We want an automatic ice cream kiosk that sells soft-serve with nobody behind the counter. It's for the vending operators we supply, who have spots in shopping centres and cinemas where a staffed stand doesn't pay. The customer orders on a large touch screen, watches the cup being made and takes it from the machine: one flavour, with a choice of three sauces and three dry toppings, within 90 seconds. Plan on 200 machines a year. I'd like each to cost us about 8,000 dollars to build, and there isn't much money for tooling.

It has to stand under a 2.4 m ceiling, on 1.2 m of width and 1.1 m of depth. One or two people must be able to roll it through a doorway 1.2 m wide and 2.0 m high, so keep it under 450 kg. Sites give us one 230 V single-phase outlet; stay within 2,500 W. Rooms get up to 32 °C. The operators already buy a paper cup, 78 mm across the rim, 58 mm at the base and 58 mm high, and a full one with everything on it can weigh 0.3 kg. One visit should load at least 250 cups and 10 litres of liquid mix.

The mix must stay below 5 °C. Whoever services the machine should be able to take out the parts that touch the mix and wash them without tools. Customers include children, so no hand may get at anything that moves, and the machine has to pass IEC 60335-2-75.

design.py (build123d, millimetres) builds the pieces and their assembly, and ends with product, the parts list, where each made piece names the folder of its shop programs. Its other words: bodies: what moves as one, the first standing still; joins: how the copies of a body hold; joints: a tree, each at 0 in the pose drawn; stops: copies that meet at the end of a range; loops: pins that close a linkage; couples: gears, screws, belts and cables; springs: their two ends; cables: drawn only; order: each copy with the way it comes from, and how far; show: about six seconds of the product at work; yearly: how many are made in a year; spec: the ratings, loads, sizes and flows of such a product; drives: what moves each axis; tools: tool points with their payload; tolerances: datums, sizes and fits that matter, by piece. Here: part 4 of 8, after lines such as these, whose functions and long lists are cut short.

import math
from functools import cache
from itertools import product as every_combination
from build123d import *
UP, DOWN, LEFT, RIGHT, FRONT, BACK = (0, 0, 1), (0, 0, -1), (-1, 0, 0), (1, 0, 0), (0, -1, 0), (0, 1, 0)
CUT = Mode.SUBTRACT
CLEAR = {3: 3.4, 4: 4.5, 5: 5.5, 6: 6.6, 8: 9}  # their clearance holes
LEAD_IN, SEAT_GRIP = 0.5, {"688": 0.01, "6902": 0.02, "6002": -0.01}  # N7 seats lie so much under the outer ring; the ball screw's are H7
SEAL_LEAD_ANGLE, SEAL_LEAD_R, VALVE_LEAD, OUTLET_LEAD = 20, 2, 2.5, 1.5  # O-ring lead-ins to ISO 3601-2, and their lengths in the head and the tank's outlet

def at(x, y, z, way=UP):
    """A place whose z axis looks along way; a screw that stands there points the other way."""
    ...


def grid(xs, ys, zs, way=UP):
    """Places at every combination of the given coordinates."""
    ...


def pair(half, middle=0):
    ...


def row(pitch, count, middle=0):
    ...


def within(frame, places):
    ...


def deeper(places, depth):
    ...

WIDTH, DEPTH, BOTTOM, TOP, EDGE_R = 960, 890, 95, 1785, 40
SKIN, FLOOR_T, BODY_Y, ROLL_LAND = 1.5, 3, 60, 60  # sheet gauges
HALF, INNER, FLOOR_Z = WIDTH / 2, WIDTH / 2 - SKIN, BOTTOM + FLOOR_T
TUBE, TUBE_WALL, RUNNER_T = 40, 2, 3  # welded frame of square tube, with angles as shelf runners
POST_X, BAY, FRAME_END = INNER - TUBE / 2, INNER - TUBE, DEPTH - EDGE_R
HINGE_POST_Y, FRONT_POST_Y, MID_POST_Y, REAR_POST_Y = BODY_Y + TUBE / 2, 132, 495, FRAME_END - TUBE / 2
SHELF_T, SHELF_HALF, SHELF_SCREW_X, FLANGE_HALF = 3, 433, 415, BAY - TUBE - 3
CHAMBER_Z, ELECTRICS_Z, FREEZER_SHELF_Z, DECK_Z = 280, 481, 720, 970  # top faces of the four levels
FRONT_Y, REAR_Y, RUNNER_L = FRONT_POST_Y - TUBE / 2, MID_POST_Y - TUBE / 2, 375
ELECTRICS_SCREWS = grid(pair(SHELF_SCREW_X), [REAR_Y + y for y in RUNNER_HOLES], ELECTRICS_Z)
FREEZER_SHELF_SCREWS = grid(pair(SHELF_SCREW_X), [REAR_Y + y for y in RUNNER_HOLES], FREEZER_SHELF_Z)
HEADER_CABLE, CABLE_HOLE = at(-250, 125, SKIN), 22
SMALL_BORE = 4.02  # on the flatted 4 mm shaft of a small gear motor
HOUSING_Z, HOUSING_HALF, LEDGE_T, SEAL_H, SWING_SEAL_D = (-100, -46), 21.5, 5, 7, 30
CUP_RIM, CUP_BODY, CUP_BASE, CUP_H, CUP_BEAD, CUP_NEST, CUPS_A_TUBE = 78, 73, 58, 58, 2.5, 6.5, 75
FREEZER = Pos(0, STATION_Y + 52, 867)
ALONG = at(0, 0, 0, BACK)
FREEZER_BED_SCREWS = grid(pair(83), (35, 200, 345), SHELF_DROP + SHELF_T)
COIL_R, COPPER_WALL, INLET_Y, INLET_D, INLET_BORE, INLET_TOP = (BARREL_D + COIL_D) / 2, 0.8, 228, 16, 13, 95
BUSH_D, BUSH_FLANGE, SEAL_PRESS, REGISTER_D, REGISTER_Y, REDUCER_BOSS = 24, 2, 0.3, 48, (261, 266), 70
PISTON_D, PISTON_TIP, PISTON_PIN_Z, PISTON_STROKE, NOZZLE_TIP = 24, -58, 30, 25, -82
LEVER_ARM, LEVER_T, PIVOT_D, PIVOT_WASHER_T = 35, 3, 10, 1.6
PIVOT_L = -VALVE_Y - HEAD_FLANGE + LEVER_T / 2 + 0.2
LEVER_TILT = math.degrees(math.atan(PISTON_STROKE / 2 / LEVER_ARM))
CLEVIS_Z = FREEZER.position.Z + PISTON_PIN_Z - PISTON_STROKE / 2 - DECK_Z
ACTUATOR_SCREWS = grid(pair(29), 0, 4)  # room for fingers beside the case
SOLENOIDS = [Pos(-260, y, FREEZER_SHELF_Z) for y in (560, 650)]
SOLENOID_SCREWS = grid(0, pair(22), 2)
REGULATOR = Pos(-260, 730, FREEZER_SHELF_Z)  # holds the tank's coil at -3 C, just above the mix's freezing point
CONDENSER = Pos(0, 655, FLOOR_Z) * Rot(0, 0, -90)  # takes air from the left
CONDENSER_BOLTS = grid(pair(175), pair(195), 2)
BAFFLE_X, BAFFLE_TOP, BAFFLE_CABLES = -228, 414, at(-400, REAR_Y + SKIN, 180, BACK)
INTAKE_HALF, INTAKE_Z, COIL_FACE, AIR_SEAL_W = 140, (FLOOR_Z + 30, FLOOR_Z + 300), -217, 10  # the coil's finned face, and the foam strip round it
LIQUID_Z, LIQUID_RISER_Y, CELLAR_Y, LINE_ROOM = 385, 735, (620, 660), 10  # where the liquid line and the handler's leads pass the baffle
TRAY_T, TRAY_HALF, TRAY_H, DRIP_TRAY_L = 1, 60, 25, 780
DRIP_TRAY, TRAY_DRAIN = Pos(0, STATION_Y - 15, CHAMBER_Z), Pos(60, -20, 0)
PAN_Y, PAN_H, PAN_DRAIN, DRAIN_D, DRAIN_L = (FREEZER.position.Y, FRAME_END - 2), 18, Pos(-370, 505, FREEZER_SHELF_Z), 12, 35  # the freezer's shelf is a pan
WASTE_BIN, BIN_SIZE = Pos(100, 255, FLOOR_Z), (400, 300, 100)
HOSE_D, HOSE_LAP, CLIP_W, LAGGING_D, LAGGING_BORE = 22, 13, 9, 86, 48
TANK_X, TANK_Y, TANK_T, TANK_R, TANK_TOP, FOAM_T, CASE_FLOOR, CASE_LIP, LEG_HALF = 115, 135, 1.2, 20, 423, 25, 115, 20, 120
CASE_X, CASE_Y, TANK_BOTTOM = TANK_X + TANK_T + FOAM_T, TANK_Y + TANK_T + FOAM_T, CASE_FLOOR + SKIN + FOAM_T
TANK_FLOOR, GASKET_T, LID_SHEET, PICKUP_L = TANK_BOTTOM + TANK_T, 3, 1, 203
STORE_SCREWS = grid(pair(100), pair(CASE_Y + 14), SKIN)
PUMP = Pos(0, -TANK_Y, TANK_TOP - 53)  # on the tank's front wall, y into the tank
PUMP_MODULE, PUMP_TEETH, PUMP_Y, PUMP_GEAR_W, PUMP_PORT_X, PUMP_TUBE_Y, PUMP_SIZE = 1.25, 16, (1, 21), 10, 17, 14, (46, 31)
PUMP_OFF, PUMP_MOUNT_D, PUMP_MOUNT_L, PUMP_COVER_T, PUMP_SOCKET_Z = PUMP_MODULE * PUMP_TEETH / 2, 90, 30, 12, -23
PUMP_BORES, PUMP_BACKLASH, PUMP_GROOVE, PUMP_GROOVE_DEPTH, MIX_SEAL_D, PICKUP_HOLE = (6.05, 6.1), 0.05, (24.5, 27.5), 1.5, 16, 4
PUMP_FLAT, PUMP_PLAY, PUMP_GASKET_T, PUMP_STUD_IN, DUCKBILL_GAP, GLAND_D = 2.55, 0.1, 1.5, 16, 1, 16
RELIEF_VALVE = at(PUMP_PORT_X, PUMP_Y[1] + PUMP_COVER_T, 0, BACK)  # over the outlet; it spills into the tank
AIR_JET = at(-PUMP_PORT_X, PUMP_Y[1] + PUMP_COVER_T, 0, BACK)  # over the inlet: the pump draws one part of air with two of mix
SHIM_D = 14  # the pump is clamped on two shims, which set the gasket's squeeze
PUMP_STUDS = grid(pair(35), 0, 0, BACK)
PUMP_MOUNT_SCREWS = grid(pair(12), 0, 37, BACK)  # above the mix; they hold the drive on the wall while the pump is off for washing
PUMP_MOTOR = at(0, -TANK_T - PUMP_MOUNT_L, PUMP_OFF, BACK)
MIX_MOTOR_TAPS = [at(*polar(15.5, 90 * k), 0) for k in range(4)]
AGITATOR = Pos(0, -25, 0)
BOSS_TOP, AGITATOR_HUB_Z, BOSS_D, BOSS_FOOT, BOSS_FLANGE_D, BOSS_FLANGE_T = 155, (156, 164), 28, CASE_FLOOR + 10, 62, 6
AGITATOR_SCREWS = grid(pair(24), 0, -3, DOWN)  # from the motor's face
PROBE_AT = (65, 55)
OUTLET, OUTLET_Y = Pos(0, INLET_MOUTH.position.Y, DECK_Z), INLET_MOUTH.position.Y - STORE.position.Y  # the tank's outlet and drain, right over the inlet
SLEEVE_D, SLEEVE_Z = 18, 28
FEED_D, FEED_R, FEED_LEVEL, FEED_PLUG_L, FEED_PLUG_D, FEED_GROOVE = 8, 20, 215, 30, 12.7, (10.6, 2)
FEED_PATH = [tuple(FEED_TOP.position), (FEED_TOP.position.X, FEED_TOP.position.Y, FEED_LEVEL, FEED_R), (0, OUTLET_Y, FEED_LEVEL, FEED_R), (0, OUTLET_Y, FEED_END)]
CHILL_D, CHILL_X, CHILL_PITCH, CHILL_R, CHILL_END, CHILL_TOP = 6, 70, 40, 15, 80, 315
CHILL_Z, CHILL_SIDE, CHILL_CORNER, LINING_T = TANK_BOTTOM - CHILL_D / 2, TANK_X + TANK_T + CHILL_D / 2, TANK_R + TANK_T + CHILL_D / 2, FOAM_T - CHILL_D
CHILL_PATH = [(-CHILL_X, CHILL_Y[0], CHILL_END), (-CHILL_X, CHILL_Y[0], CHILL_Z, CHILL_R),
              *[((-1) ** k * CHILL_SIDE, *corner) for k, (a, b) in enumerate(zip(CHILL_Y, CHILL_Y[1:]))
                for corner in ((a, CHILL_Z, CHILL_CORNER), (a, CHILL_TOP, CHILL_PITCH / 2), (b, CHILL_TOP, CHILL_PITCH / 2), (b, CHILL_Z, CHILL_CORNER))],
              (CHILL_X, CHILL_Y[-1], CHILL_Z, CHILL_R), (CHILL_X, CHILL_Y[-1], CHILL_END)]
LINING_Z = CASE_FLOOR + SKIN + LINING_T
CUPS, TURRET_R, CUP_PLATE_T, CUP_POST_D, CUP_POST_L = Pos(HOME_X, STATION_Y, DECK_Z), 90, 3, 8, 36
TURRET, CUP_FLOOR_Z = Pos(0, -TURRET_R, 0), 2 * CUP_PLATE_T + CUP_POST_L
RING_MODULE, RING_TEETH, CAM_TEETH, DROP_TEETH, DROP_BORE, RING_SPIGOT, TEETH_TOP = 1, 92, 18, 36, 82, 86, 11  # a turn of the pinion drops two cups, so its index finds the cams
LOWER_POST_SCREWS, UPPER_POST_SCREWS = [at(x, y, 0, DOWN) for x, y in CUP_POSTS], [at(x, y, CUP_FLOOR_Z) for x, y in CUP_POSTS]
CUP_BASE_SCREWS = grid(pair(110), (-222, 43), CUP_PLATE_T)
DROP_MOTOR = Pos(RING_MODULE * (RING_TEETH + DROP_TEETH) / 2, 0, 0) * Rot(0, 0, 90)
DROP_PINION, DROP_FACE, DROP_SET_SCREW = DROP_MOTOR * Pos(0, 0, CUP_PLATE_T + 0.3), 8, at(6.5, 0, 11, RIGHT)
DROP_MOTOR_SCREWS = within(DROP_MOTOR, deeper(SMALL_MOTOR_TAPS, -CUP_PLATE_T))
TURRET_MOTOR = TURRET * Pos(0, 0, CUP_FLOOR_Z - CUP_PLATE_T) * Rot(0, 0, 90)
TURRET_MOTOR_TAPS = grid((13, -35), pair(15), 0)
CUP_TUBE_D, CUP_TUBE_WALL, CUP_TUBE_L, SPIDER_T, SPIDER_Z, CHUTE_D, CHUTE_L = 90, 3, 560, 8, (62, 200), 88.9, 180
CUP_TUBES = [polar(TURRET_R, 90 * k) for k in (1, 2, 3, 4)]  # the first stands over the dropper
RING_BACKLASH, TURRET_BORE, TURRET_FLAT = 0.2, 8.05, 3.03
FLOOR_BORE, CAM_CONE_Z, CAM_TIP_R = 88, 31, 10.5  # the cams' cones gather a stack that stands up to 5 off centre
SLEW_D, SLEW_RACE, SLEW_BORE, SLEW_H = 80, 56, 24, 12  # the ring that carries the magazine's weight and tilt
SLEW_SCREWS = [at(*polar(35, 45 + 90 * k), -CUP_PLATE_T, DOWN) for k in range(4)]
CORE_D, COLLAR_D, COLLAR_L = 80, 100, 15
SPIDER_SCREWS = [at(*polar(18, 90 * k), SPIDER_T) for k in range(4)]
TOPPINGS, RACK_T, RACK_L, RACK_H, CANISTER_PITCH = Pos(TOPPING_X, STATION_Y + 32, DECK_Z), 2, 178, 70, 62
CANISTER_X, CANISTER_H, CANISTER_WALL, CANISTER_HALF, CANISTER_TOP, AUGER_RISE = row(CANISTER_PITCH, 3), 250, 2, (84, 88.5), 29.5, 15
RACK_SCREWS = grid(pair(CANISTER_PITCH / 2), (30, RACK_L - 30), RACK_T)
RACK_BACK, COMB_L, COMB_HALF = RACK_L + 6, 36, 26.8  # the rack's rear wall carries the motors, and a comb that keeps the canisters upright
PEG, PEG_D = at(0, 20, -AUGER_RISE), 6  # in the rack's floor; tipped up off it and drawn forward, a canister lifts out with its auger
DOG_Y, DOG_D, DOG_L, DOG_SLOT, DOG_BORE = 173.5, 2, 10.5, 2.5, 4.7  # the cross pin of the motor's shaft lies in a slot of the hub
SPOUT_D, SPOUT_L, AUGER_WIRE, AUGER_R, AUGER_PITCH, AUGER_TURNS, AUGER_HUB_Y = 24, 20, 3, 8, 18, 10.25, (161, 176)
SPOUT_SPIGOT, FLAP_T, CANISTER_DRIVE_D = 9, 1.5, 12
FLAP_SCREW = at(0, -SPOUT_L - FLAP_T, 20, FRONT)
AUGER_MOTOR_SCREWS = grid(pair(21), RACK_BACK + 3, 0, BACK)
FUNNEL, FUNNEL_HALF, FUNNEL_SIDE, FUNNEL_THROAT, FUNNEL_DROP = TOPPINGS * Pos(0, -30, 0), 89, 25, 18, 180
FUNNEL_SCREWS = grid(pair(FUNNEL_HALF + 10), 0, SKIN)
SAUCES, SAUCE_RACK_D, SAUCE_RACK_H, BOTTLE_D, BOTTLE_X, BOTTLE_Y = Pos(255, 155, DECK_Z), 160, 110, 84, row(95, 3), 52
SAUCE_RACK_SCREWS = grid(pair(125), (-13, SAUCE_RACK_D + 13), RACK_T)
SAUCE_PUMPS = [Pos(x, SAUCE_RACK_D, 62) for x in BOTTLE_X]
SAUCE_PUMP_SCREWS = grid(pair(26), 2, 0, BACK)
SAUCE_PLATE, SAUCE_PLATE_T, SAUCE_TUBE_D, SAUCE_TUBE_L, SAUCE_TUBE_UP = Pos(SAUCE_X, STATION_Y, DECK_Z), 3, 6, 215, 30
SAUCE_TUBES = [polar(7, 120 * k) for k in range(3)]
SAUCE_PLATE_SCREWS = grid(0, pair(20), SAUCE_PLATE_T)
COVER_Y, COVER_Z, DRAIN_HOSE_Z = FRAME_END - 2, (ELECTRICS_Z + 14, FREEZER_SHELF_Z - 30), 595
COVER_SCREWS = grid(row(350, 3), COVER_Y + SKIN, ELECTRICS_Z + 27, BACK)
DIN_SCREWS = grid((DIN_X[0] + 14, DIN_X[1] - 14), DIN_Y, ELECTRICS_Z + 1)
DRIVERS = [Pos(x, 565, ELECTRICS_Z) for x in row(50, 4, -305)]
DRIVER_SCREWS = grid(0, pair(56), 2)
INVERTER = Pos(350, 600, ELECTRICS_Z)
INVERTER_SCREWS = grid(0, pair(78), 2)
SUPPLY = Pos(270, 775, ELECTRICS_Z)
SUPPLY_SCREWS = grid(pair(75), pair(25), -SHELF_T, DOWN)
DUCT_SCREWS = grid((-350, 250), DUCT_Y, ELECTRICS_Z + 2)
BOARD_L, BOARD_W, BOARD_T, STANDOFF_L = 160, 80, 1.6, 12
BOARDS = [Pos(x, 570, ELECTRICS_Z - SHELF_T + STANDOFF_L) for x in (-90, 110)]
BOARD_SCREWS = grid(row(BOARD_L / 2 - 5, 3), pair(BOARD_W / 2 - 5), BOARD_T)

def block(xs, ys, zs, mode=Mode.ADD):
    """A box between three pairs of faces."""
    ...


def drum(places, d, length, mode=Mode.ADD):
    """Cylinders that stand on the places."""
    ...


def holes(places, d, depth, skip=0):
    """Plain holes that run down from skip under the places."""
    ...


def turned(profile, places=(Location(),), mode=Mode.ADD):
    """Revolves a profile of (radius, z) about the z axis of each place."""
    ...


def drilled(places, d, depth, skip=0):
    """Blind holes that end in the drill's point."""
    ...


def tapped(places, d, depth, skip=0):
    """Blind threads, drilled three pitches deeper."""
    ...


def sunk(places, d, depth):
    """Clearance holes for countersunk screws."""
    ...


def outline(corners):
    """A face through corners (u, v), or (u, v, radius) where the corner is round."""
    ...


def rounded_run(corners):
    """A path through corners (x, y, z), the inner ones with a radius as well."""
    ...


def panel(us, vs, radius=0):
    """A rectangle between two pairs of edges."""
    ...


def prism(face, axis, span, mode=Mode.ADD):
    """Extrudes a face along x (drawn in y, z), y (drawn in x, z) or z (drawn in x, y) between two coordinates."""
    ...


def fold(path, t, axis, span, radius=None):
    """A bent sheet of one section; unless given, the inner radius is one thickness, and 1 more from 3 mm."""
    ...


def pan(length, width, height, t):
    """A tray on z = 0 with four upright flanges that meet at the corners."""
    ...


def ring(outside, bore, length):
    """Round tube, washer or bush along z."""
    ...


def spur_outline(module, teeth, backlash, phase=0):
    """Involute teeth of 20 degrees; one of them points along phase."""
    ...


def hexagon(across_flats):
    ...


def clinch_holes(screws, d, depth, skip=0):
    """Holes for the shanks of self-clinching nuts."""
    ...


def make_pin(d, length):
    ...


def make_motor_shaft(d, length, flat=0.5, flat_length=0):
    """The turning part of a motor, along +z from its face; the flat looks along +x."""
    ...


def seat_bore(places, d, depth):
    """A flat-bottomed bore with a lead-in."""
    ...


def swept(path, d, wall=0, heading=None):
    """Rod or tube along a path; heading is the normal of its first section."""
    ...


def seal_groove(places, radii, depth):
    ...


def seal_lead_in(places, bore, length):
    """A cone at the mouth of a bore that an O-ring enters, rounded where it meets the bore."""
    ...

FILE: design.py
def make_draw_lever():
    far = 1 / math.cos(math.radians(LEVER_TILT))
    with BuildPart() as lever:
        prism(panel((-9, 2 * LEVER_ARM * far + 8), pair(7.5), 7.5), "y", pair(LEVER_T / 2))
        drum(at(0, -LEVER_T / 2, 0, BACK), 2 * PIVOT_D, LEVER_T)
        drum(at(0, -LEVER_T / 2, 0, BACK), PIVOT_D + 0.25, LEVER_T, CUT)
        for reach, pin in ((LEVER_ARM, 4), (2 * LEVER_ARM, 5)):
            r = pin / 2 + 0.1
            prism(panel((reach - r - 0.3, reach * far + r + 0.3), pair(r), r), "y", pair(LEVER_T / 2), CUT)
    return lever.part


def make_pivot_post():
    """Clamped to the head on its broad foot; the lever turns on its tip."""
    bore, shoulder = CLEAR[6] / 2, PIVOT_L - LEVER_T - 0.4
    with BuildPart() as post:
        turned([(bore, 0), (PIVOT_D, 0), (PIVOT_D, shoulder), (PIVOT_D / 2, shoulder), (PIVOT_D / 2, PIVOT_L), (bore, PIVOT_L)])
    return post.part


def make_actuator_case():
    with BuildPart() as case:
        prism(panel(pair(38), pair(18), 6), "z", (0, 4))
        drum(Location(), 34, 150)
        drum(Location(), 12.1, 20, CUT)
        drum(Pos(0, 0, 16), 16.2, 2 * PISTON_STROKE + 6, CUT)
        holes(ACTUATOR_SCREWS, CLEAR[4], 4)
    return case.part


def make_actuator_rod():
    with BuildPart() as rod:
        turned([(0, CLEVIS_Z - 7), (6, CLEVIS_Z - 7), (6, 16), (8, 16), (8, 22), (0, 22)])
        block(pair(7), (-7, LEVER_T / 2 + 0.3), (CLEVIS_Z - 7, CLEVIS_Z + 35), CUT)
        drum(at(0, -7, CLEVIS_Z, BACK), 5, 14, CUT)
    return rod.part


def make_release_pin():
    with BuildPart() as pin:
        turned([(0, -13), (2, -13), (2.5, -12), (2.5, 0), (5, 0), (5, 10), (0, 10)])
        with Locations(*grid(pair(2.05), 0, -8.9)):
            Sphere(0.8)
    return pin.part


def make_drip_tray():
    """Along x; a plate is welded tight over each end. It drains into the waste bin, and is rinsed where it lies."""
    with BuildPart() as tray:
        fold([(-TRAY_HALF, TRAY_H), (-TRAY_HALF, 0), (TRAY_HALF, 0), (TRAY_HALF, TRAY_H)], TRAY_T, "x", pair(DRIP_TRAY_L / 2))
        drum(TRAY_DRAIN, DRAIN_D + 0.1, TRAY_T, CUT)
    return tray.part


def make_drain_tube():
    return ring(DRAIN_D, DRAIN_D - 2, DRAIN_L)


def make_waste_bin():
    length, width, height = BIN_SIZE
    with BuildPart() as waste:
        prism(panel(pair(length / 2), pair(width / 2), 15), "z", (0, height))
        prism(panel(pair(length / 2 - 2.5), pair(width / 2 - 2.5), 12.5), "z", (2.5, height), CUT)
    return waste.part


def make_tray_end():
    with BuildPart() as end:
        prism(outline([(-TRAY_HALF, 0, 2 * TRAY_T), (TRAY_HALF, 0, 2 * TRAY_T), (TRAY_HALF, TRAY_H), (-TRAY_HALF, TRAY_H)]), "x", (0, TRAY_T))
    return end.part


def make_condenser_frame():
    """Air enters at -y and leaves over the compressor."""
    with BuildPart() as frame:
        fold([(190, 2), (160, 2), (160, 20), (-160, 20), (-160, 2), (-190, 2)], 2, "y", pair(225))
        holes(CONDENSER_BOLTS, 8.5, 2)
        block(pair(150), (COIL_FACE, -137), (20, 310))
        for x in row(24, 12):
            block(pair(6, x), (COIL_FACE, COIL_FACE + 6), (30, 300), CUT)
        turned([(127, -18), (132, -18), (132, 28), (127, 28)], grid(0, -137, 165, BACK))
        drum(at(0, -137, 165, BACK), 76, 72)
        with Locations(*[at(0, -122, 165, BACK) * Rot(0, 0, 72 * k) * Pos(76, 0, 0) * Rot(28, 0, 0) for k in range(5)]):
            Box(90, 50, 1.5)
    return frame.part


def make_compressor():
    with BuildPart() as compressor:
        prism(panel(pair(112), pair(87, 35), 80), "z", (36, 246))
        fillet(compressor.faces().sort_by(Axis.Z)[-1].edges(), 32)
        block(pair(107), pair(82, 35), (33, 36))
        drum(grid(pair(96), pair(71, 35), 20), 20, 13)
        block(pair(31), (115, 148), (138, 194))  # starter
        drum(at(-177, -60, 80, BACK), 20, 90)  # drier
        for path, d in (([(-100, 35, 130), (-177, 35, 130), (-177, -100, 130), (-177, -100, 80), (-177, 225, 80)], 6.4), ([(100, 35, 140), (177, 35, 140), (177, 225, 140)], 9.5)):
            add(pipe(path, d, 12))
    return compressor.part


def pipe(points, d, radius, wall=0):
    with BuildLine(mode=Mode.PRIVATE) as path:
        FilletPolyline(*points, radius=radius)
    return swept(path.wire(), d, wall)


def intake_outline(grow=0):
    return panel(pair(INTAKE_HALF + grow, CONDENSER.position.Y), (INTAKE_Z[0] - grow, INTAKE_Z[1] + grow), 8)


def make_air_baffle():
    """Walls off and roofs the corner from which the condenser draws, so that it doesn't breathe its own warm air."""
    sheet, roof, low = (BAFFLE_X - SKIN, BAFFLE_X), (BAFFLE_TOP - SKIN, BAFFLE_TOP), CHAMBER_Z - 8
    front, rear = REAR_Y + 6, DEPTH - FLOOR_T - 1
    with BuildPart() as baffle:
        fold([(2 - BAY, REAR_Y), (BAFFLE_X, REAR_Y), (BAFFLE_X, front)], SKIN, "z", (FLOOR_Z, low))
        prism(outline([(front, FLOOR_Z), (rear, FLOOR_Z, EDGE_R - FLOOR_T), (rear, low), (front, low)]), "x", sheet)
        fold([(BAFFLE_X, low), (BAFFLE_X, BAFFLE_TOP), (2 - INNER, BAFFLE_TOP)], SKIN, "y", (front, rear))
        for y in (MID_POST_Y, REAR_POST_Y):
            prism(panel((-HALF, -BAY), pair(TUBE / 2 + 2, y), 2), "z", roof, CUT)
        for near, far in (CELLAR_Y, (LIQUID_RISER_Y, LIQUID_RISER_Y)):
            prism(panel((-WIDTH, LINE_ROOM - POST_X), (near - LINE_ROOM, far + LINE_ROOM), 5), "z", roof, CUT)
        prism(panel((FRAME_END, DEPTH + LINE_ROOM), pair(LINE_ROOM, LIQUID_Z), 5), "x", sheet, CUT)
        prism(intake_outline(), "x", sheet, CUT)
        holes([BAFFLE_CABLES], CABLE_HOLE, SKIN)
    return baffle.part


def make_air_seal():
    """As fitted: it is stuck round the baffle's opening, and the coil's frame squeezes it by a quarter."""
    span = (BAFFLE_X, COIL_FACE + SEAL_PRESS)
    with BuildPart() as seal:
        prism(intake_outline(AIR_SEAL_W), "x", span)
        prism(intake_outline(), "x", span, CUT)
    return seal.part


# ---------------------------------------------------------------- cold store


def floor_openings(probe, outlet, boss, z, depth):
    for place, d in ((Pos(*PROBE_AT), probe), (Pos(0, OUTLET_Y), outlet), (AGITATOR, boss)):
        holes([place * Pos(0, 0, z)], d, depth)


def make_store_floor():
    x = CASE_X + SKIN
    with BuildPart() as case:
        fold([(-x, CASE_FLOOR + CASE_LIP), (-x, CASE_FLOOR), (x, CASE_FLOOR), (x, CASE_FLOOR + CASE_LIP)], SKIN, "y", pair(CASE_Y))
        floor_openings(12, LAGGING_BORE, BOSS_FLANGE_D + 4, CASE_FLOOR + SKIN, SKIN)
        holes([at(x, y, CASE_FLOOR + SKIN) for x, y, _ in (CHILL_PATH[0], CHILL_PATH[-1])], 10, SKIN)
    return case.part


def make_store_side():
    with BuildPart() as side:
        block((CASE_X, CASE_X + SKIN), pair(CASE_Y), (CASE_FLOOR + CASE_LIP, TANK_TOP))
    return side.part


def store_end(opening):
    """The front or back wall of the case, which runs down into a leg."""
    x, sheet = CASE_X + SKIN, (-CASE_Y - SKIN, -CASE_Y)
    with BuildPart() as end:
        fold([(-CASE_Y - 24, 0), (-CASE_Y, 0), (-CASE_Y, TANK_TOP)], SKIN, "x", pair(LEG_HALF))
        block(pair(x), sheet, (CASE_FLOOR, TANK_TOP))
        prism(panel(pair(85), (20, CASE_FLOOR - 18), 10), "y", sheet, CUT)  # for hoses and leads
        holes(STORE_SCREWS[::2], CLEAR[5], SKIN)
        if opening:
            holes([PUMP * ALONG], opening, 2 * FOAM_T)
    return end.part


def make_store_front():
    return store_end(PUMP_MOUNT_D + 0.6)


def make_store_back():
    return store_end(0)


def make_floor_foam():
    with BuildPart() as board:
        block(pair(CASE_X), pair(CASE_Y), (CASE_FLOOR + SKIN, LINING_Z))
        floor_openings(26, SLEEVE_D + 2, BOSS_FLANGE_D + 2, LINING_Z, LINING_T)
        holes([at(x - math.copysign(6, x), y, LINING_Z) for x, y, _ in (CHILL_PATH[0], CHILL_PATH[-1])], 24, LINING_T)
    return board.part


def make_side_foam():
    with BuildPart() as board:
        block((CASE_X - LINING_T, CASE_X), pair(CASE_Y - FOAM_T), (LINING_Z, TANK_TOP))
    return board.part


def end_foam(opening):
    with BuildPart() as board:
        block(pair(CASE_X), (-CASE_Y, FOAM_T - CASE_Y), (LINING_Z, TANK_TOP))
        if opening:
            prism(panel(pair(opening / 2), (PUMP.position.Z - opening / 2, TANK_TOP + opening), opening / 2), "y", (-CASE_Y, FOAM_T - CASE_Y), CUT)
    return board.part


def make_front_foam():
    return end_foam(PUMP_MOUNT_D + 0.6)


def make_back_foam():
    return end_foam(0)


def make_tank_body():
    x = TANK_X + TANK_T
    with BuildPart() as tank:
        fold([(-x, TANK_TOP), (-x, TANK_BOTTOM), (x, TANK_BOTTOM), (x, TANK_TOP)], TANK_T, "y", pair(TANK_Y), TANK_R)
        floor_openings(GLAND_D + 0.3, INLET_D + 0.1, BOSS_D + 0.1, TANK_FLOOR, TANK_T)
    return tank.part


def tank_end(pump):
    x, r = TANK_X + TANK_T, TANK_R + TANK_T
    with BuildPart() as end:
        prism(outline([(-x, TANK_BOTTOM, r), (x, TANK_BOTTOM, r), (x, TANK_TOP), (-x, TANK_TOP)]), "y", (-TANK_Y - TANK_T, -TANK_Y))
        if pump:
            holes(within(PUMP, [*PUMP_STUDS, at(0, 0, PUMP_OFF, BACK)]), CLEAR[8], TANK_T)
            holes(within(PUMP, PUMP_MOUNT_SCREWS), CLEAR[4], TANK_T)
    return end.part


def make_tank_front():
    return tank_end(True)


def make_tank_back():
    return tank_end(False)


def rim_frame(inset, lap, heights):
    with BuildPart() as frame:
        prism(panel(pair(CASE_X + SKIN - inset), pair(CASE_Y + SKIN - inset), 4), "z", heights)
        prism(panel(pair(TANK_X + lap), pair(TANK_Y + lap), 1 + lap), "z", heights, CUT)
    return frame.part


def make_tank_collar():
    return rim_frame(0, 0, (TANK_TOP, TANK_TOP + SKIN))


def make_lid_gasket():
    return rim_frame(4, 6, (TANK_TOP + SKIN, TANK_TOP + SKIN + GASKET_T))


def make_store_lid():
    with BuildPart() as lid:
        pan(2 * CASE_X + 8, 2 * CASE_Y + 8, 12, LID_SHEET)
    return lid.part

def make_lid_foam():
    with BuildPart() as board:
        prism(panel(pair(CASE_X), pair(CASE_Y), 8), "z", (0, LINING_T))
    return board.part


def make_chill_tube():
    return swept(rounded_run(CHILL_PATH), CHILL_D, COPPER_WALL)


def make_tank_outlet():
    """Its mouth is flush with the floor: with the feed tube out, the tank runs dry through cylinder and nozzle."""
    with BuildPart() as outlet:
        add(ring(INLET_D, INLET_BORE, TANK_FLOOR))
        seal_lead_in([at(0, 0, TANK_FLOOR)], INLET_BORE, OUTLET_LEAD)
    return outlet.part


def make_cold_sleeve():
    """Copper, which carries the coil's cold down the outlet."""
    return ring(SLEEVE_D, INLET_D + 0.1, TANK_BOTTOM - SLEEVE_Z)


def make_gland():
    with BuildPart() as gland:
        turned([(0, -6), (GLAND_D / 2, -6), (GLAND_D / 2, 0), (9.5, 0), (9.5, 15), (6.5, 19), (0, 19)])
        for span in ((0, 3), (7, 13)):
            prism(hexagon(20), "z", span)
        drum(Pos(0, 0, -6), 8, 25, CUT)
    return gland.part


def make_gland_nut():
    with BuildPart() as nut:
        prism(hexagon(20), "z", (-TANK_T - 3, -TANK_T))
        holes([Location()], GLAND_D, 6)
    return nut.part


def make_duckbill():
    """Its flange lies on the feed tube's end, and its beak points down the tube."""
    with BuildPart() as valve:
        turned([(0, -12), (2.8, -5), (2.8, -0.2), (3.9, -0.2), (3.9, DUCKBILL_GAP), (2.2, DUCKBILL_GAP), (2.2, -5), (0, -10.5)])
    return valve.part


def make_level_probe():
    return make_pin(8, 95)


def make_mix_motor(flanged):
    with BuildPart() as case:
        turned([(0, -70), (16.5, -70), (16.5, -26), (18.5, -26), (18.5, 0), (6, 0), (6, 4), (0, 4)])
        if flanged:
            drum(Pos(0, 0, -3), BOSS_FLANGE_D - 2, 3)
            holes(AGITATOR_SCREWS, CLEAR[4], 3)
        else:
            holes(MIX_MOTOR_TAPS, 3, 6)
        holes(grid(0, 0, 4), 6.1, 14)
    return case.part


def agitator_boss_blank():
    r, flange, top = BOSS_D / 2, BOSS_FLANGE_D / 2, BOSS_FOOT + BOSS_FLANGE_T
    with BuildPart() as boss:
        turned([(6.05 + LEAD_IN, BOSS_FOOT), (flange, BOSS_FOOT), (flange, top), (r, top), (r, BOSS_TOP - 1), (r - 1, BOSS_TOP), (8.5, BOSS_TOP), (8, BOSS_TOP - LEAD_IN), (8, BOSS_TOP - SEAL_H),
                (3.5, BOSS_TOP - SEAL_H), (3.5, BOSS_FOOT + 5), (6.05, BOSS_FOOT + 5), (6.05, BOSS_FOOT + LEAD_IN)])
    return boss.part


def make_agitator_boss():
    """Carries both the seal and the motor's pilot; the motor is screwed on from below, through the case's floor."""
    with BuildPart() as boss:
        add(agitator_boss_blank())
        holes(within(Pos(0, 0, BOSS_FOOT), AGITATOR_SCREWS), 4, BOSS_FLANGE_T, 3)
    return boss.part


def make_agitator_hub():
    low, high = AGITATOR_HUB_Z
    with BuildPart() as hub:
        drum(Pos(0, 0, low), 18, high - low)
        drum(Pos(0, 0, low), PUMP_BORES[0], high - low, CUT)
        block((PUMP_FLAT, PUMP_BORES[0]), pair(PUMP_BORES[0] / 2), (low, high))  # the shaft's flat turns it; it lifts off for washing
    return hub.part


def make_agitator_blade():
    z = AGITATOR_HUB_Z[1]
    with BuildPart() as blade:
        for axis in "xy":
            fold([(-55, z + 22), (-55, z), (55, z), (55, z + 22)], SKIN, axis, pair(12))  # closes the hub, and rests on the shaft's end
    return blade.part


def pump_mount_blank():
    with BuildPart() as mount:
        drum(at(0, -TANK_T, 0, FRONT), PUMP_MOUNT_D, PUMP_MOUNT_L)
    return mount.part


def make_pump_mount():
    with BuildPart() as mount:
        add(pump_mount_blank())
        drum(PUMP_MOTOR, 12.1, PUMP_MOUNT_L, CUT)
        sunk(within(PUMP_MOTOR, deeper(MIX_MOTOR_TAPS, -PUMP_MOUNT_L)), 3, PUMP_MOUNT_L)
        tapped(PUMP_STUDS, 8, PUMP_STUD_IN + 2, TANK_T)
        tapped(PUMP_MOUNT_SCREWS, 4, 12.5, TANK_T)
    return mount.part


def pump_plate(span):
    prism(panel(pair(PUMP_SIZE[0]), pair(PUMP_SIZE[1]), 28), "y", span)
    holes(deeper(PUMP_STUDS, -span[1]), CLEAR[8], span[1] - span[0])


def make_pump_gasket():
    """At its free thickness; the hand nuts squeeze the sponge by a third, down to the shims."""
    with BuildPart() as gasket:
        pump_plate((PUMP_Y[0] - PUMP_GASKET_T, PUMP_Y[0]))
        holes(grid(0, PUMP_Y[0], PUMP_OFF, BACK), 9, PUMP_GASKET_T)
        holes(deeper(PUMP_STUDS, -PUMP_Y[0]), SHIM_D + 0.6, PUMP_GASKET_T)
    return gasket.part


def pump_ports():
    return panel(pair(PUMP_PORT_X + 3.5), pair(4), 4)


def make_pump_body():
    face, pocket = PUMP_Y[1], (PUMP_Y[1] - PUMP_GEAR_W, PUMP_Y[1])
    ports = grid(pair(PUMP_PORT_X), PUMP_TUBE_Y, -PUMP_SIZE[1], DOWN)
    with BuildPart() as body:
        pump_plate(PUMP_Y)
        holes(grid(0, face, pair(PUMP_OFF), BACK), PUMP_MODULE * (PUMP_TEETH + 2) + 0.2, PUMP_GEAR_W)
        prism(pump_ports(), "y", pocket, CUT)
        seal_groove(grid(0, face, 0, BACK), PUMP_GROOVE, PUMP_GROOVE_DEPTH)
        holes(grid(0, face, PUMP_OFF, BACK), 6.1, face)
        seat_bore(grid(0, PUMP_Y[0], PUMP_OFF, FRONT), MIX_SEAL_D, SEAL_H)
        holes(grid(0, face, -PUMP_OFF, BACK), 6, face)
        holes(ports, 7.9, PUMP_SOCKET_Z + PUMP_SIZE[1])
        holes(ports, 5, PUMP_SIZE[1])
    return body.part


def make_pump_cover():
    with BuildPart() as cover:
        pump_plate((PUMP_Y[1], PUMP_Y[1] + PUMP_COVER_T))
        holes([RELIEF_VALVE, AIR_JET], 6, PUMP_COVER_T)
    return cover.part


def pump_gear_blank(bore):
    return ring(PUMP_MODULE * (PUMP_TEETH + 2), bore, PUMP_GEAR_W - PUMP_PLAY)


def pump_gear(bore, flat, phase):
    with BuildPart() as gear:
        prism(spur_outline(PUMP_MODULE, PUMP_TEETH, PUMP_BACKLASH, phase), "z", (0, PUMP_GEAR_W - PUMP_PLAY))
        drum(Location(), bore, PUMP_GEAR_W, CUT)
        if flat:
            block((flat, bore), pair(bore / 2), (0, PUMP_GEAR_W - PUMP_PLAY))
    return gear.part


def make_pump_drive_gear():
    return pump_gear(PUMP_BORES[0], PUMP_FLAT, 0)


def make_pump_idler():
    return pump_gear(PUMP_BORES[1], None, 180 / PUMP_TEETH)


def make_pickup_tube():
    """It ends so near the tank's floor that it can't drop out of the pump."""
    with BuildPart() as tube:
        add(ring(8, 6, PICKUP_L))
        holes(grid(4, 0, 5, RIGHT), PICKUP_HOLE, 8)
    return tube.part


def make_feed_tube():
    """Runs through the cold mix. The pressure holds it up in the pump; pushed down and swung aside, it lifts out."""
    return swept(rounded_run(FEED_PATH), FEED_D, 1)


def make_feed_plug():
    r, root, bore, (low, high) = FEED_PLUG_D / 2, FEED_GROOVE[0] / 2, FEED_D / 2 + 0.05, pair(FEED_GROOVE[1] / 2, FEED_PLUG_L / 2)
    with BuildPart() as plug:
        turned([(bore, 0), (r - LEAD_IN, 0), (r, LEAD_IN), (r, low), (root, low), (root, high), (r, high), (r, FEED_PLUG_L), (bore, FEED_PLUG_L)])
    return plug.part


# ---------------------------------------------------------------- cups


def make_cup_base():
    with BuildPart() as plate:
        prism(panel(pair(128), (-234, 67), 10), "z", (0, CUP_PLATE_T))
        drum(Location(), RING_SPIGOT + 0.4, CUP_PLATE_T, CUT)
        drum(DROP_MOTOR, 7.3, CUP_PLATE_T, CUT)
        sunk(DROP_MOTOR_SCREWS + LOWER_POST_SCREWS, 3, CUP_PLATE_T)
        holes(CUP_BASE_SCREWS, CLEAR[5], CUP_PLATE_T)
    return plate.part


def make_cup_floor():
    with BuildPart() as plate:
        prism(outline([(-140, -230, 90), (140, -230, 90), (140, 55, 85), (-140, 55, 85)]), "z", (CUP_FLOOR_Z - CUP_PLATE_T, CUP_FLOOR_Z))
        holes(grid(0, 0, CUP_FLOOR_Z), FLOOR_BORE, CUP_PLATE_T)
        drum(TURRET_MOTOR, 13.3, CUP_PLATE_T, CUT)
        sunk(within(TURRET_MOTOR, deeper(TURRET_MOTOR_TAPS, -CUP_PLATE_T)), 4, CUP_PLATE_T)
        holes(within(TURRET * Pos(0, 0, CUP_FLOOR_Z), SLEW_SCREWS), CLEAR[4], CUP_PLATE_T)
        sunk(UPPER_POST_SCREWS, 3, CUP_PLATE_T)
    return plate.part


def make_cup_post():
    with BuildPart() as post:
        drum(Location(), CUP_POST_D, CUP_POST_L)
        chamfer(post.edges().filter_by(GeomType.CIRCLE), 0.3)
        tapped([at(0, 0, 0, DOWN), at(0, 0, CUP_POST_L)], 3, 8)
    return post.part


def make_cup_chute():
    return ring(CHUTE_D, CHUTE_D - 4, CHUTE_L)


def drop_ring_blank():
    tip = RING_MODULE * (RING_TEETH / 2 + 1)
    with BuildPart() as blank:
        turned([(DROP_BORE / 2, 0.3), (RING_SPIGOT / 2, 0.3), (RING_SPIGOT / 2, CUP_PLATE_T), (tip, CUP_PLATE_T), (tip, TEETH_TOP - 0.4), (DROP_BORE / 2, TEETH_TOP - 0.4)])
    return blank.part


def make_drop_ring():
    with BuildPart() as gear:
        add(drop_ring_blank())
        prism(spur_outline(RING_MODULE, RING_TEETH, RING_BACKLASH), "z", (0, TEETH_TOP), Mode.INTERSECT)
    return gear.part


def drop_pinion_blank():
    tip = RING_MODULE * (DROP_TEETH / 2 + 1)
    with BuildPart() as blank:
        turned([(SMALL_BORE / 2, 0), (tip, 0), (tip, DROP_FACE), (6.5, DROP_FACE), (6.5, 14), (6, 14.5), (SMALL_BORE / 2, 14.5)])
    return blank.part


def make_drop_pinion():
    with BuildPart() as pinion:
        add(drop_pinion_blank())
        prism(spur_outline(RING_MODULE, DROP_TEETH, RING_BACKLASH / 2, 180 / DROP_TEETH), "z", (0, 2 * DROP_FACE), Mode.INTERSECT)
        holes([DROP_SET_SCREW], 3, 6)
    return pinion.part


def make_drop_cam():
    """Turning anticlockwise, the thin edge takes the second cup, the ledge runs out and the ramp pushes the lowest cup off."""
    core, reach, low, high, ledge = 15.5, 18.2, CUP_PLATE_T + 0.2, CUP_PLATE_T + CUP_POST_L - 0.3, 24
    ledge_end, ramp_start, ramp_foot = 12, -4, 18  # the ledge has left the cup's bead before the ramp meets it
    blade = (ledge + CUP_BEAD + 0.7, ledge + CUP_NEST - 0.3)
    with BuildPart() as cam:
        prism(outline([(ledge_end, -20), (20, -20), (20, 20), (-6, 20), (-6, 0), (ledge_end, 0)]), "z", (ledge - 3, ledge))
        prism(outline([(14, blade[1] - 1.2), (14, blade[1]), (-20, blade[1]), (-20, ramp_foot), (ramp_start, blade[0])]), "y", (-20, 0))
        block((-20, 0), (0, 20), (blade[1] - 2, blade[1]))
        drum(Location(), 2 * reach, high, Mode.INTERSECT)
        turned([(0, TEETH_TOP), (core, TEETH_TOP), (core, CAM_CONE_Z), (CAM_TIP_R, high), (0, high)])
        prism(spur_outline(RING_MODULE, CAM_TEETH, RING_BACKLASH), "z", (low, TEETH_TOP))
        drum(Location(), CUP_POST_D + 0.3, high, CUT)
    return cam.part


def make_turret_motor():
    with BuildPart() as case:
        prism(panel((-40, 18), pair(20), 4), "z", (-33, 0))
        drum(at(-40, 0, -16.5, LEFT), 31.5, 60)
        drum(Location(), 13, 1)
        holes(grid(0, 0, 1), 8.1, 11)
        holes(TURRET_MOTOR_TAPS, 4, 6)
    return case.part


def make_slewing_ring():
    with BuildPart() as outer:
        add(ring(SLEW_D, SLEW_RACE + 0.1, SLEW_H))
        holes(SLEW_SCREWS, 4, SLEW_H, CUP_PLATE_T)
    return outer.part


def make_slewing_table():
    with BuildPart() as inner:
        add(ring(SLEW_RACE, SLEW_BORE, SLEW_H))
        holes(deeper(SPIDER_SCREWS, SPIDER_T - SLEW_H), 4, SLEW_H)
    return inner.part


def turret_hub_blank():
    low, table, top, r = CUP_FLOOR_Z + 2.5, CUP_FLOOR_Z + 1 + SLEW_H, SPIDER_Z[0], SLEW_BORE / 2 - 0.03
    with BuildPart() as hub:
        turned([(3, low), (r - LEAD_IN, low), (r, low + LEAD_IN), (r, table), (25, table), (25, top), (3, top)])
    return hub.part


def make_turret_hub():
    """Slides on the motor's flat, which gives it torque alone."""
    low, top = CUP_FLOOR_Z + 2.5, SPIDER_Z[0]
    with BuildPart() as hub:
        add(turret_hub_blank())
        drum(Location(), TURRET_BORE, top, CUT)
        block((TURRET_FLAT, TURRET_BORE), pair(TURRET_BORE / 2), (low, top))
        holes(within(Pos(0, 0, top - SPIDER_T), SPIDER_SCREWS), CLEAR[4], top - low)
    return hub.part


def make_spider():
    with BuildPart() as spider:
        drum(Location(), 2 * TURRET_R + CUP_TUBE_D + 20, SPIDER_T)
        drum([at(x, y, 0) for x, y in CUP_TUBES], CUP_TUBE_D + 0.8, SPIDER_T, CUT)
        holes(SPIDER_SCREWS, CLEAR[4], SPIDER_T)
    return spider.part


def make_cup_tube():
    return ring(CUP_TUBE_D, CUP_TUBE_D - 2 * CUP_TUBE_WALL, CUP_TUBE_L)


def make_tube_collar():
    return ring(COLLAR_D, CUP_TUBE_D + 0.1, COLLAR_L)


def make_turret_core():
    return ring(CORE_D, CORE_D - 2 * CUP_TUBE_WALL, SPIDER_Z[1] - SPIDER_Z[0] - SPIDER_T)


# ---------------------------------------------------------------- toppings and sauces


def make_topping_rack():
    axes = [Pos(x, 0, RACK_T + AUGER_RISE) for x in CANISTER_X]
    with BuildPart() as rack:
        fold([(0, 0), (RACK_BACK, 0), (RACK_BACK, RACK_H), (RACK_BACK - COMB_L, RACK_H)], RACK_T, "x", pair(98))
        holes(RACK_SCREWS, CLEAR[4], RACK_T)
        for axis in axes:
            prism(panel(pair(COMB_HALF, axis.position.X), (0, RACK_L - 2), 1), "z", (RACK_H - RACK_T, RACK_H), CUT)
            holes([axis * PEG], PEG_D + 0.6, RACK_T)
            holes([axis * at(0, RACK_BACK, 0, BACK)], DOG_L + 1.5, RACK_T)
            clinch_holes(within(axis, AUGER_MOTOR_SCREWS), 4, RACK_T, 3)
    return rack.part


def canister_form(inset):
    """The canister's shape, inset from its outer skin, about the auger's axis."""
    low, top, middle = inset - AUGER_RISE, CANISTER_H - AUGER_RISE, RACK_L / 2
    side = [(15 - inset, low, 10 - inset), (15.4 - inset, 12, 10 + inset), (26 - inset, 45, 12 - inset), (CANISTER_TOP - inset, top)]
    foot, mouth = (half - inset for half in CANISTER_HALF)
    with BuildPart() as form:
        prism(outline(side + [(-c[0], *c[1:]) for c in side[::-1]]), "y", (0, RACK_L))
        prism(outline([(middle - foot, low), (middle + foot, low), (middle + mouth, top), (middle - mouth, top)]), "x", pair(CANISTER_PITCH), Mode.INTERSECT)
        ends = form.faces().filter_by(lambda face: abs(face.normal_at().Y) > 0.9)
        fillet([edge for edge in ends.edges() if edge.center().Z < top - 1], 3 - inset)
    return form.part


def canister_peg(mode=Mode.ADD):
    turned([(0, 0), (0, 0.2 - RACK_T), (PEG_D / 2 - 0.2, 0.2 - RACK_T), (PEG_D / 2, 0)], [PEG], mode)


def make_canister():
    with BuildPart() as canister:
        add(canister_form(0))
        add(canister_form(CANISTER_WALL), mode=CUT)
        canister_peg()
        drum(ALONG, SPOUT_D, 20, CUT)
        holes(grid(0, RACK_L, 0, BACK), CANISTER_DRIVE_D, 20)
    return canister.part


def lid_form(inset):
    with BuildPart() as form:
        with BuildSketch():
            RectangleRounded(2 * (CANISTER_TOP - CANISTER_WALL - 0.4 - inset), 2 * (CANISTER_HALF[1] - CANISTER_WALL - 0.4 - inset), 4 - inset)
        extrude(amount=8 - inset, dir=DOWN, taper=2)
        fillet(form.faces().sort_by(Axis.Z)[0].edges(), 3 - inset)
    return form.part


def make_canister_lid():
    """A dished plug whose brim lies on z = 0."""
    with BuildPart() as lid:
        prism(panel(pair(CANISTER_TOP + 1), pair(CANISTER_HALF[1] + 5), 4), "z", (0, CANISTER_WALL))
        add(lid_form(0))
        add(lid_form(CANISTER_WALL), mode=CUT)
        extrude(lid_form(CANISTER_WALL).faces().sort_by(Axis.Z)[-1], CANISTER_WALL, dir=UP, mode=CUT)
    return lid.part


def spout_outline():
    return outline([(-15, -15, 15), (15, -15, 15), (15, 26, 8), (-15, 26, 8)])


def make_spout():
    with BuildPart() as spout:
        prism(spout_outline(), "y", (-SPOUT_L, 0))
        drum(ALONG, SPOUT_D, SPOUT_SPIGOT)  # welded into the canister
        drum(at(0, -SPOUT_L, 0, BACK), SPOUT_D - 4, SPOUT_L + SPOUT_SPIGOT, CUT)
        tapped([FLAP_SCREW], 3, 10, FLAP_T)
    return spout.part


def make_flap():
    with BuildPart() as flap:
        prism(spout_outline(), "y", (-SPOUT_L - FLAP_T, -SPOUT_L))
        holes([FLAP_SCREW], CLEAR[3], FLAP_T)
    return flap.part


def auger_path():
    return Helix(AUGER_PITCH, AUGER_PITCH * AUGER_TURNS, AUGER_R, mode=Mode.PRIVATE)


def make_auger():
    return swept(auger_path(), AUGER_WIRE, heading=BACK)


def auger_hub_blank():
    start, end = AUGER_HUB_Y
    seat = AUGER_R - AUGER_WIRE / 2
    with BuildPart() as hub:
        turned([(0, start), (seat, start), (seat, start + 9), (5.8, start + 9), (5.8, end), (0, end)], [ALONG])
        drilled(grid(0, end, 0, BACK), DOG_BORE, 7)
    return hub.part


def make_auger_hub():
    with BuildPart() as hub:
        add(auger_hub_blank())
        block(pair(AUGER_R), (DOG_Y - DOG_D / 2, AUGER_HUB_Y[1]), pair(DOG_SLOT / 2), CUT)  # the auger's thrust bears on the pin
    return hub.part


def make_auger_motor_shaft():
    with BuildPart() as shaft:
        add(make_motor_shaft(4, 14))
        drum(at(-DOG_L / 2, 0, RACK_BACK - DOG_Y, RIGHT), DOG_D, DOG_L)
    return shaft.part


def make_auger_motor():
    with BuildPart() as case:
        prism(panel(pair(27), pair(14), 8), "y", (RACK_BACK, RACK_BACK + 3))
        drum(at(0, RACK_BACK, 0, BACK), 25, 55)
        drum(at(0, RACK_BACK, 0, BACK), 4.1, 10, CUT)
        holes(AUGER_MOTOR_SCREWS, CLEAR[4], 3)
    return case.part


def make_funnel():
    """One of the funnel's two slopes, with its tab for the deck."""
    with BuildPart() as slope:
        fold([(FUNNEL_THROAT, -FUNNEL_DROP), (FUNNEL_HALF, 0), (FUNNEL_HALF + 19, 0)], SKIN, "y", pair(FUNNEL_SIDE - SKIN))
        holes(FUNNEL_SCREWS[1:], CLEAR[4], SKIN)
    return slope.part


def make_funnel_wall():
    with BuildPart() as wall:
        prism(outline([(-FUNNEL_THROAT, -FUNNEL_DROP), (FUNNEL_THROAT, -FUNNEL_DROP), (FUNNEL_HALF, 0), (-FUNNEL_HALF, 0)]), "y", (FUNNEL_SIDE - SKIN, FUNNEL_SIDE))
    return wall.part


def make_sauce_rack():
    d, h, t = SAUCE_RACK_D, SAUCE_RACK_H, RACK_T
    with BuildPart() as rack:
        fold([(d + 23, t), (d, t), (d, h), (0, h), (0, t), (-23, t)], t, "x", pair(147))
        holes(grid(BOTTLE_X, BOTTLE_Y, h), BOTTLE_D + 1, t)
        holes(SAUCE_RACK_SCREWS, CLEAR[5], t)
        for pump in SAUCE_PUMPS:
            holes([pump * ALONG], 29, t)
            clinch_holes(within(pump, SAUCE_PUMP_SCREWS), 4, t, 2)
    return rack.part


def make_bottle():
    r = BOTTLE_D / 2
    with BuildPart() as bottle:
        turned([(0, 0), (r, 0, 5), (r, 185, 15), (20, 205), (20, 228), (4, 228), (4, 226), (18.5, 226), (18.5, 204), (r - 1.2, 184, 14), (r - 1.2, 1.2, 4), (0, 1.2)])
    return bottle.part


def make_sauce_pump():
    with BuildPart() as pump:
        prism(panel(pair(32), pair(10), 6), "y", (0, 2))
        drum(ALONG, 40, 24)
        drum(at(0, 0, 0, FRONT), 28, 46)
        drum(grid(pair(10), 13, 0), 6, 30)
        holes(SAUCE_PUMP_SCREWS, CLEAR[4], 2)
    return pump.part


def make_sauce_plate():
    with BuildPart() as holder:
        prism(panel(pair(16), pair(28), 6), "z", (0, SAUCE_PLATE_T))
        drum([at(x, y, 0) for x, y in SAUCE_TUBES], SAUCE_TUBE_D + 0.2, SAUCE_PLATE_T, CUT)
        holes(SAUCE_PLATE_SCREWS, CLEAR[4], SAUCE_PLATE_T)
    return holder.part


def make_sauce_tube():
    return ring(SAUCE_TUBE_D, SAUCE_TUBE_D - 2, SAUCE_TUBE_L)


# ---------------------------------------------------------------- shelves and chamber


def shelf(top, screws, section):
    """A rear shelf: its edges are folded between the runners."""
    fold(section, SHELF_T, "x", pair(FLANGE_HALF))
    block(pair(SHELF_HALF), (REAR_Y + 12, FRAME_END - 14), (top - SHELF_T, top))
    holes(screws, CLEAR[5], SHELF_T)


def make_electrics_shelf():
    top, rear = ELECTRICS_Z, COVER_Y - SHELF_T
    with BuildPart() as plate:
        shelf(top, ELECTRICS_SCREWS, [(rear, top + 40), (rear, top), (REAR_Y, top), (REAR_Y, top - 28)])
        clinch_holes(COVER_SCREWS, 4, SHELF_T, SKIN)
        clinch_holes(DIN_SCREWS + DUCT_SCREWS + within(INVERTER, INVERTER_SCREWS) + [driver * screw for driver in DRIVERS for screw in DRIVER_SCREWS], 4, SHELF_T + 2)
        holes(within(SUPPLY, SUPPLY_SCREWS), CLEAR[4], SHELF_T)
        holes([board * screw for board in BOARDS for screw in BOARD_SCREWS], 4.2, STANDOFF_L + BOARD_T)
    return plate.part


def make_electrics_cover():
    """Closes the electrics' bay toward the rear door; the leads leave over its folded edge."""
    with BuildPart() as cover:
        fold([(COVER_Y + SKIN, COVER_Z[0]), (COVER_Y + SKIN, COVER_Z[1]), (COVER_Y - 14, COVER_Z[1])], SKIN, "x", pair(FLANGE_HALF))
        holes(COVER_SCREWS, CLEAR[4], SKIN)
    return cover.part


def make_freezer_shelf():
    """A drained pan that roofs the electrics; the screws in its floor go in with sealant."""
    top, near, far = FREEZER_SHELF_Z, PAN_Y[0] + SHELF_T, PAN_Y[1] - SHELF_T
    with BuildPart() as plate:
        shelf(top, FREEZER_SHELF_SCREWS, [(far, top + PAN_H), (far, top), (near, top), (near, top + PAN_H)])
        clinch_holes(within(FREEZER, FREEZER_BED_SCREWS), 6, SHELF_T, SHELF_T)
        clinch_holes([valve * screw for valve in (*SOLENOIDS, REGULATOR) for screw in SOLENOID_SCREWS], 4, SHELF_T, 2)
        holes([PAN_DRAIN], DRAIN_D + 0.1, SHELF_T)
    return plate.part


def make_pan_end():
    near, far, bend = PAN_Y[0] + SHELF_T, PAN_Y[1] - SHELF_T, SHELF_T + 1
    with BuildPart() as end:
        prism(outline([(near, 0, bend), (far, 0, bend), (far, PAN_H), (near, PAN_H)]), "x", pair(SHELF_T / 2))
    return end.part
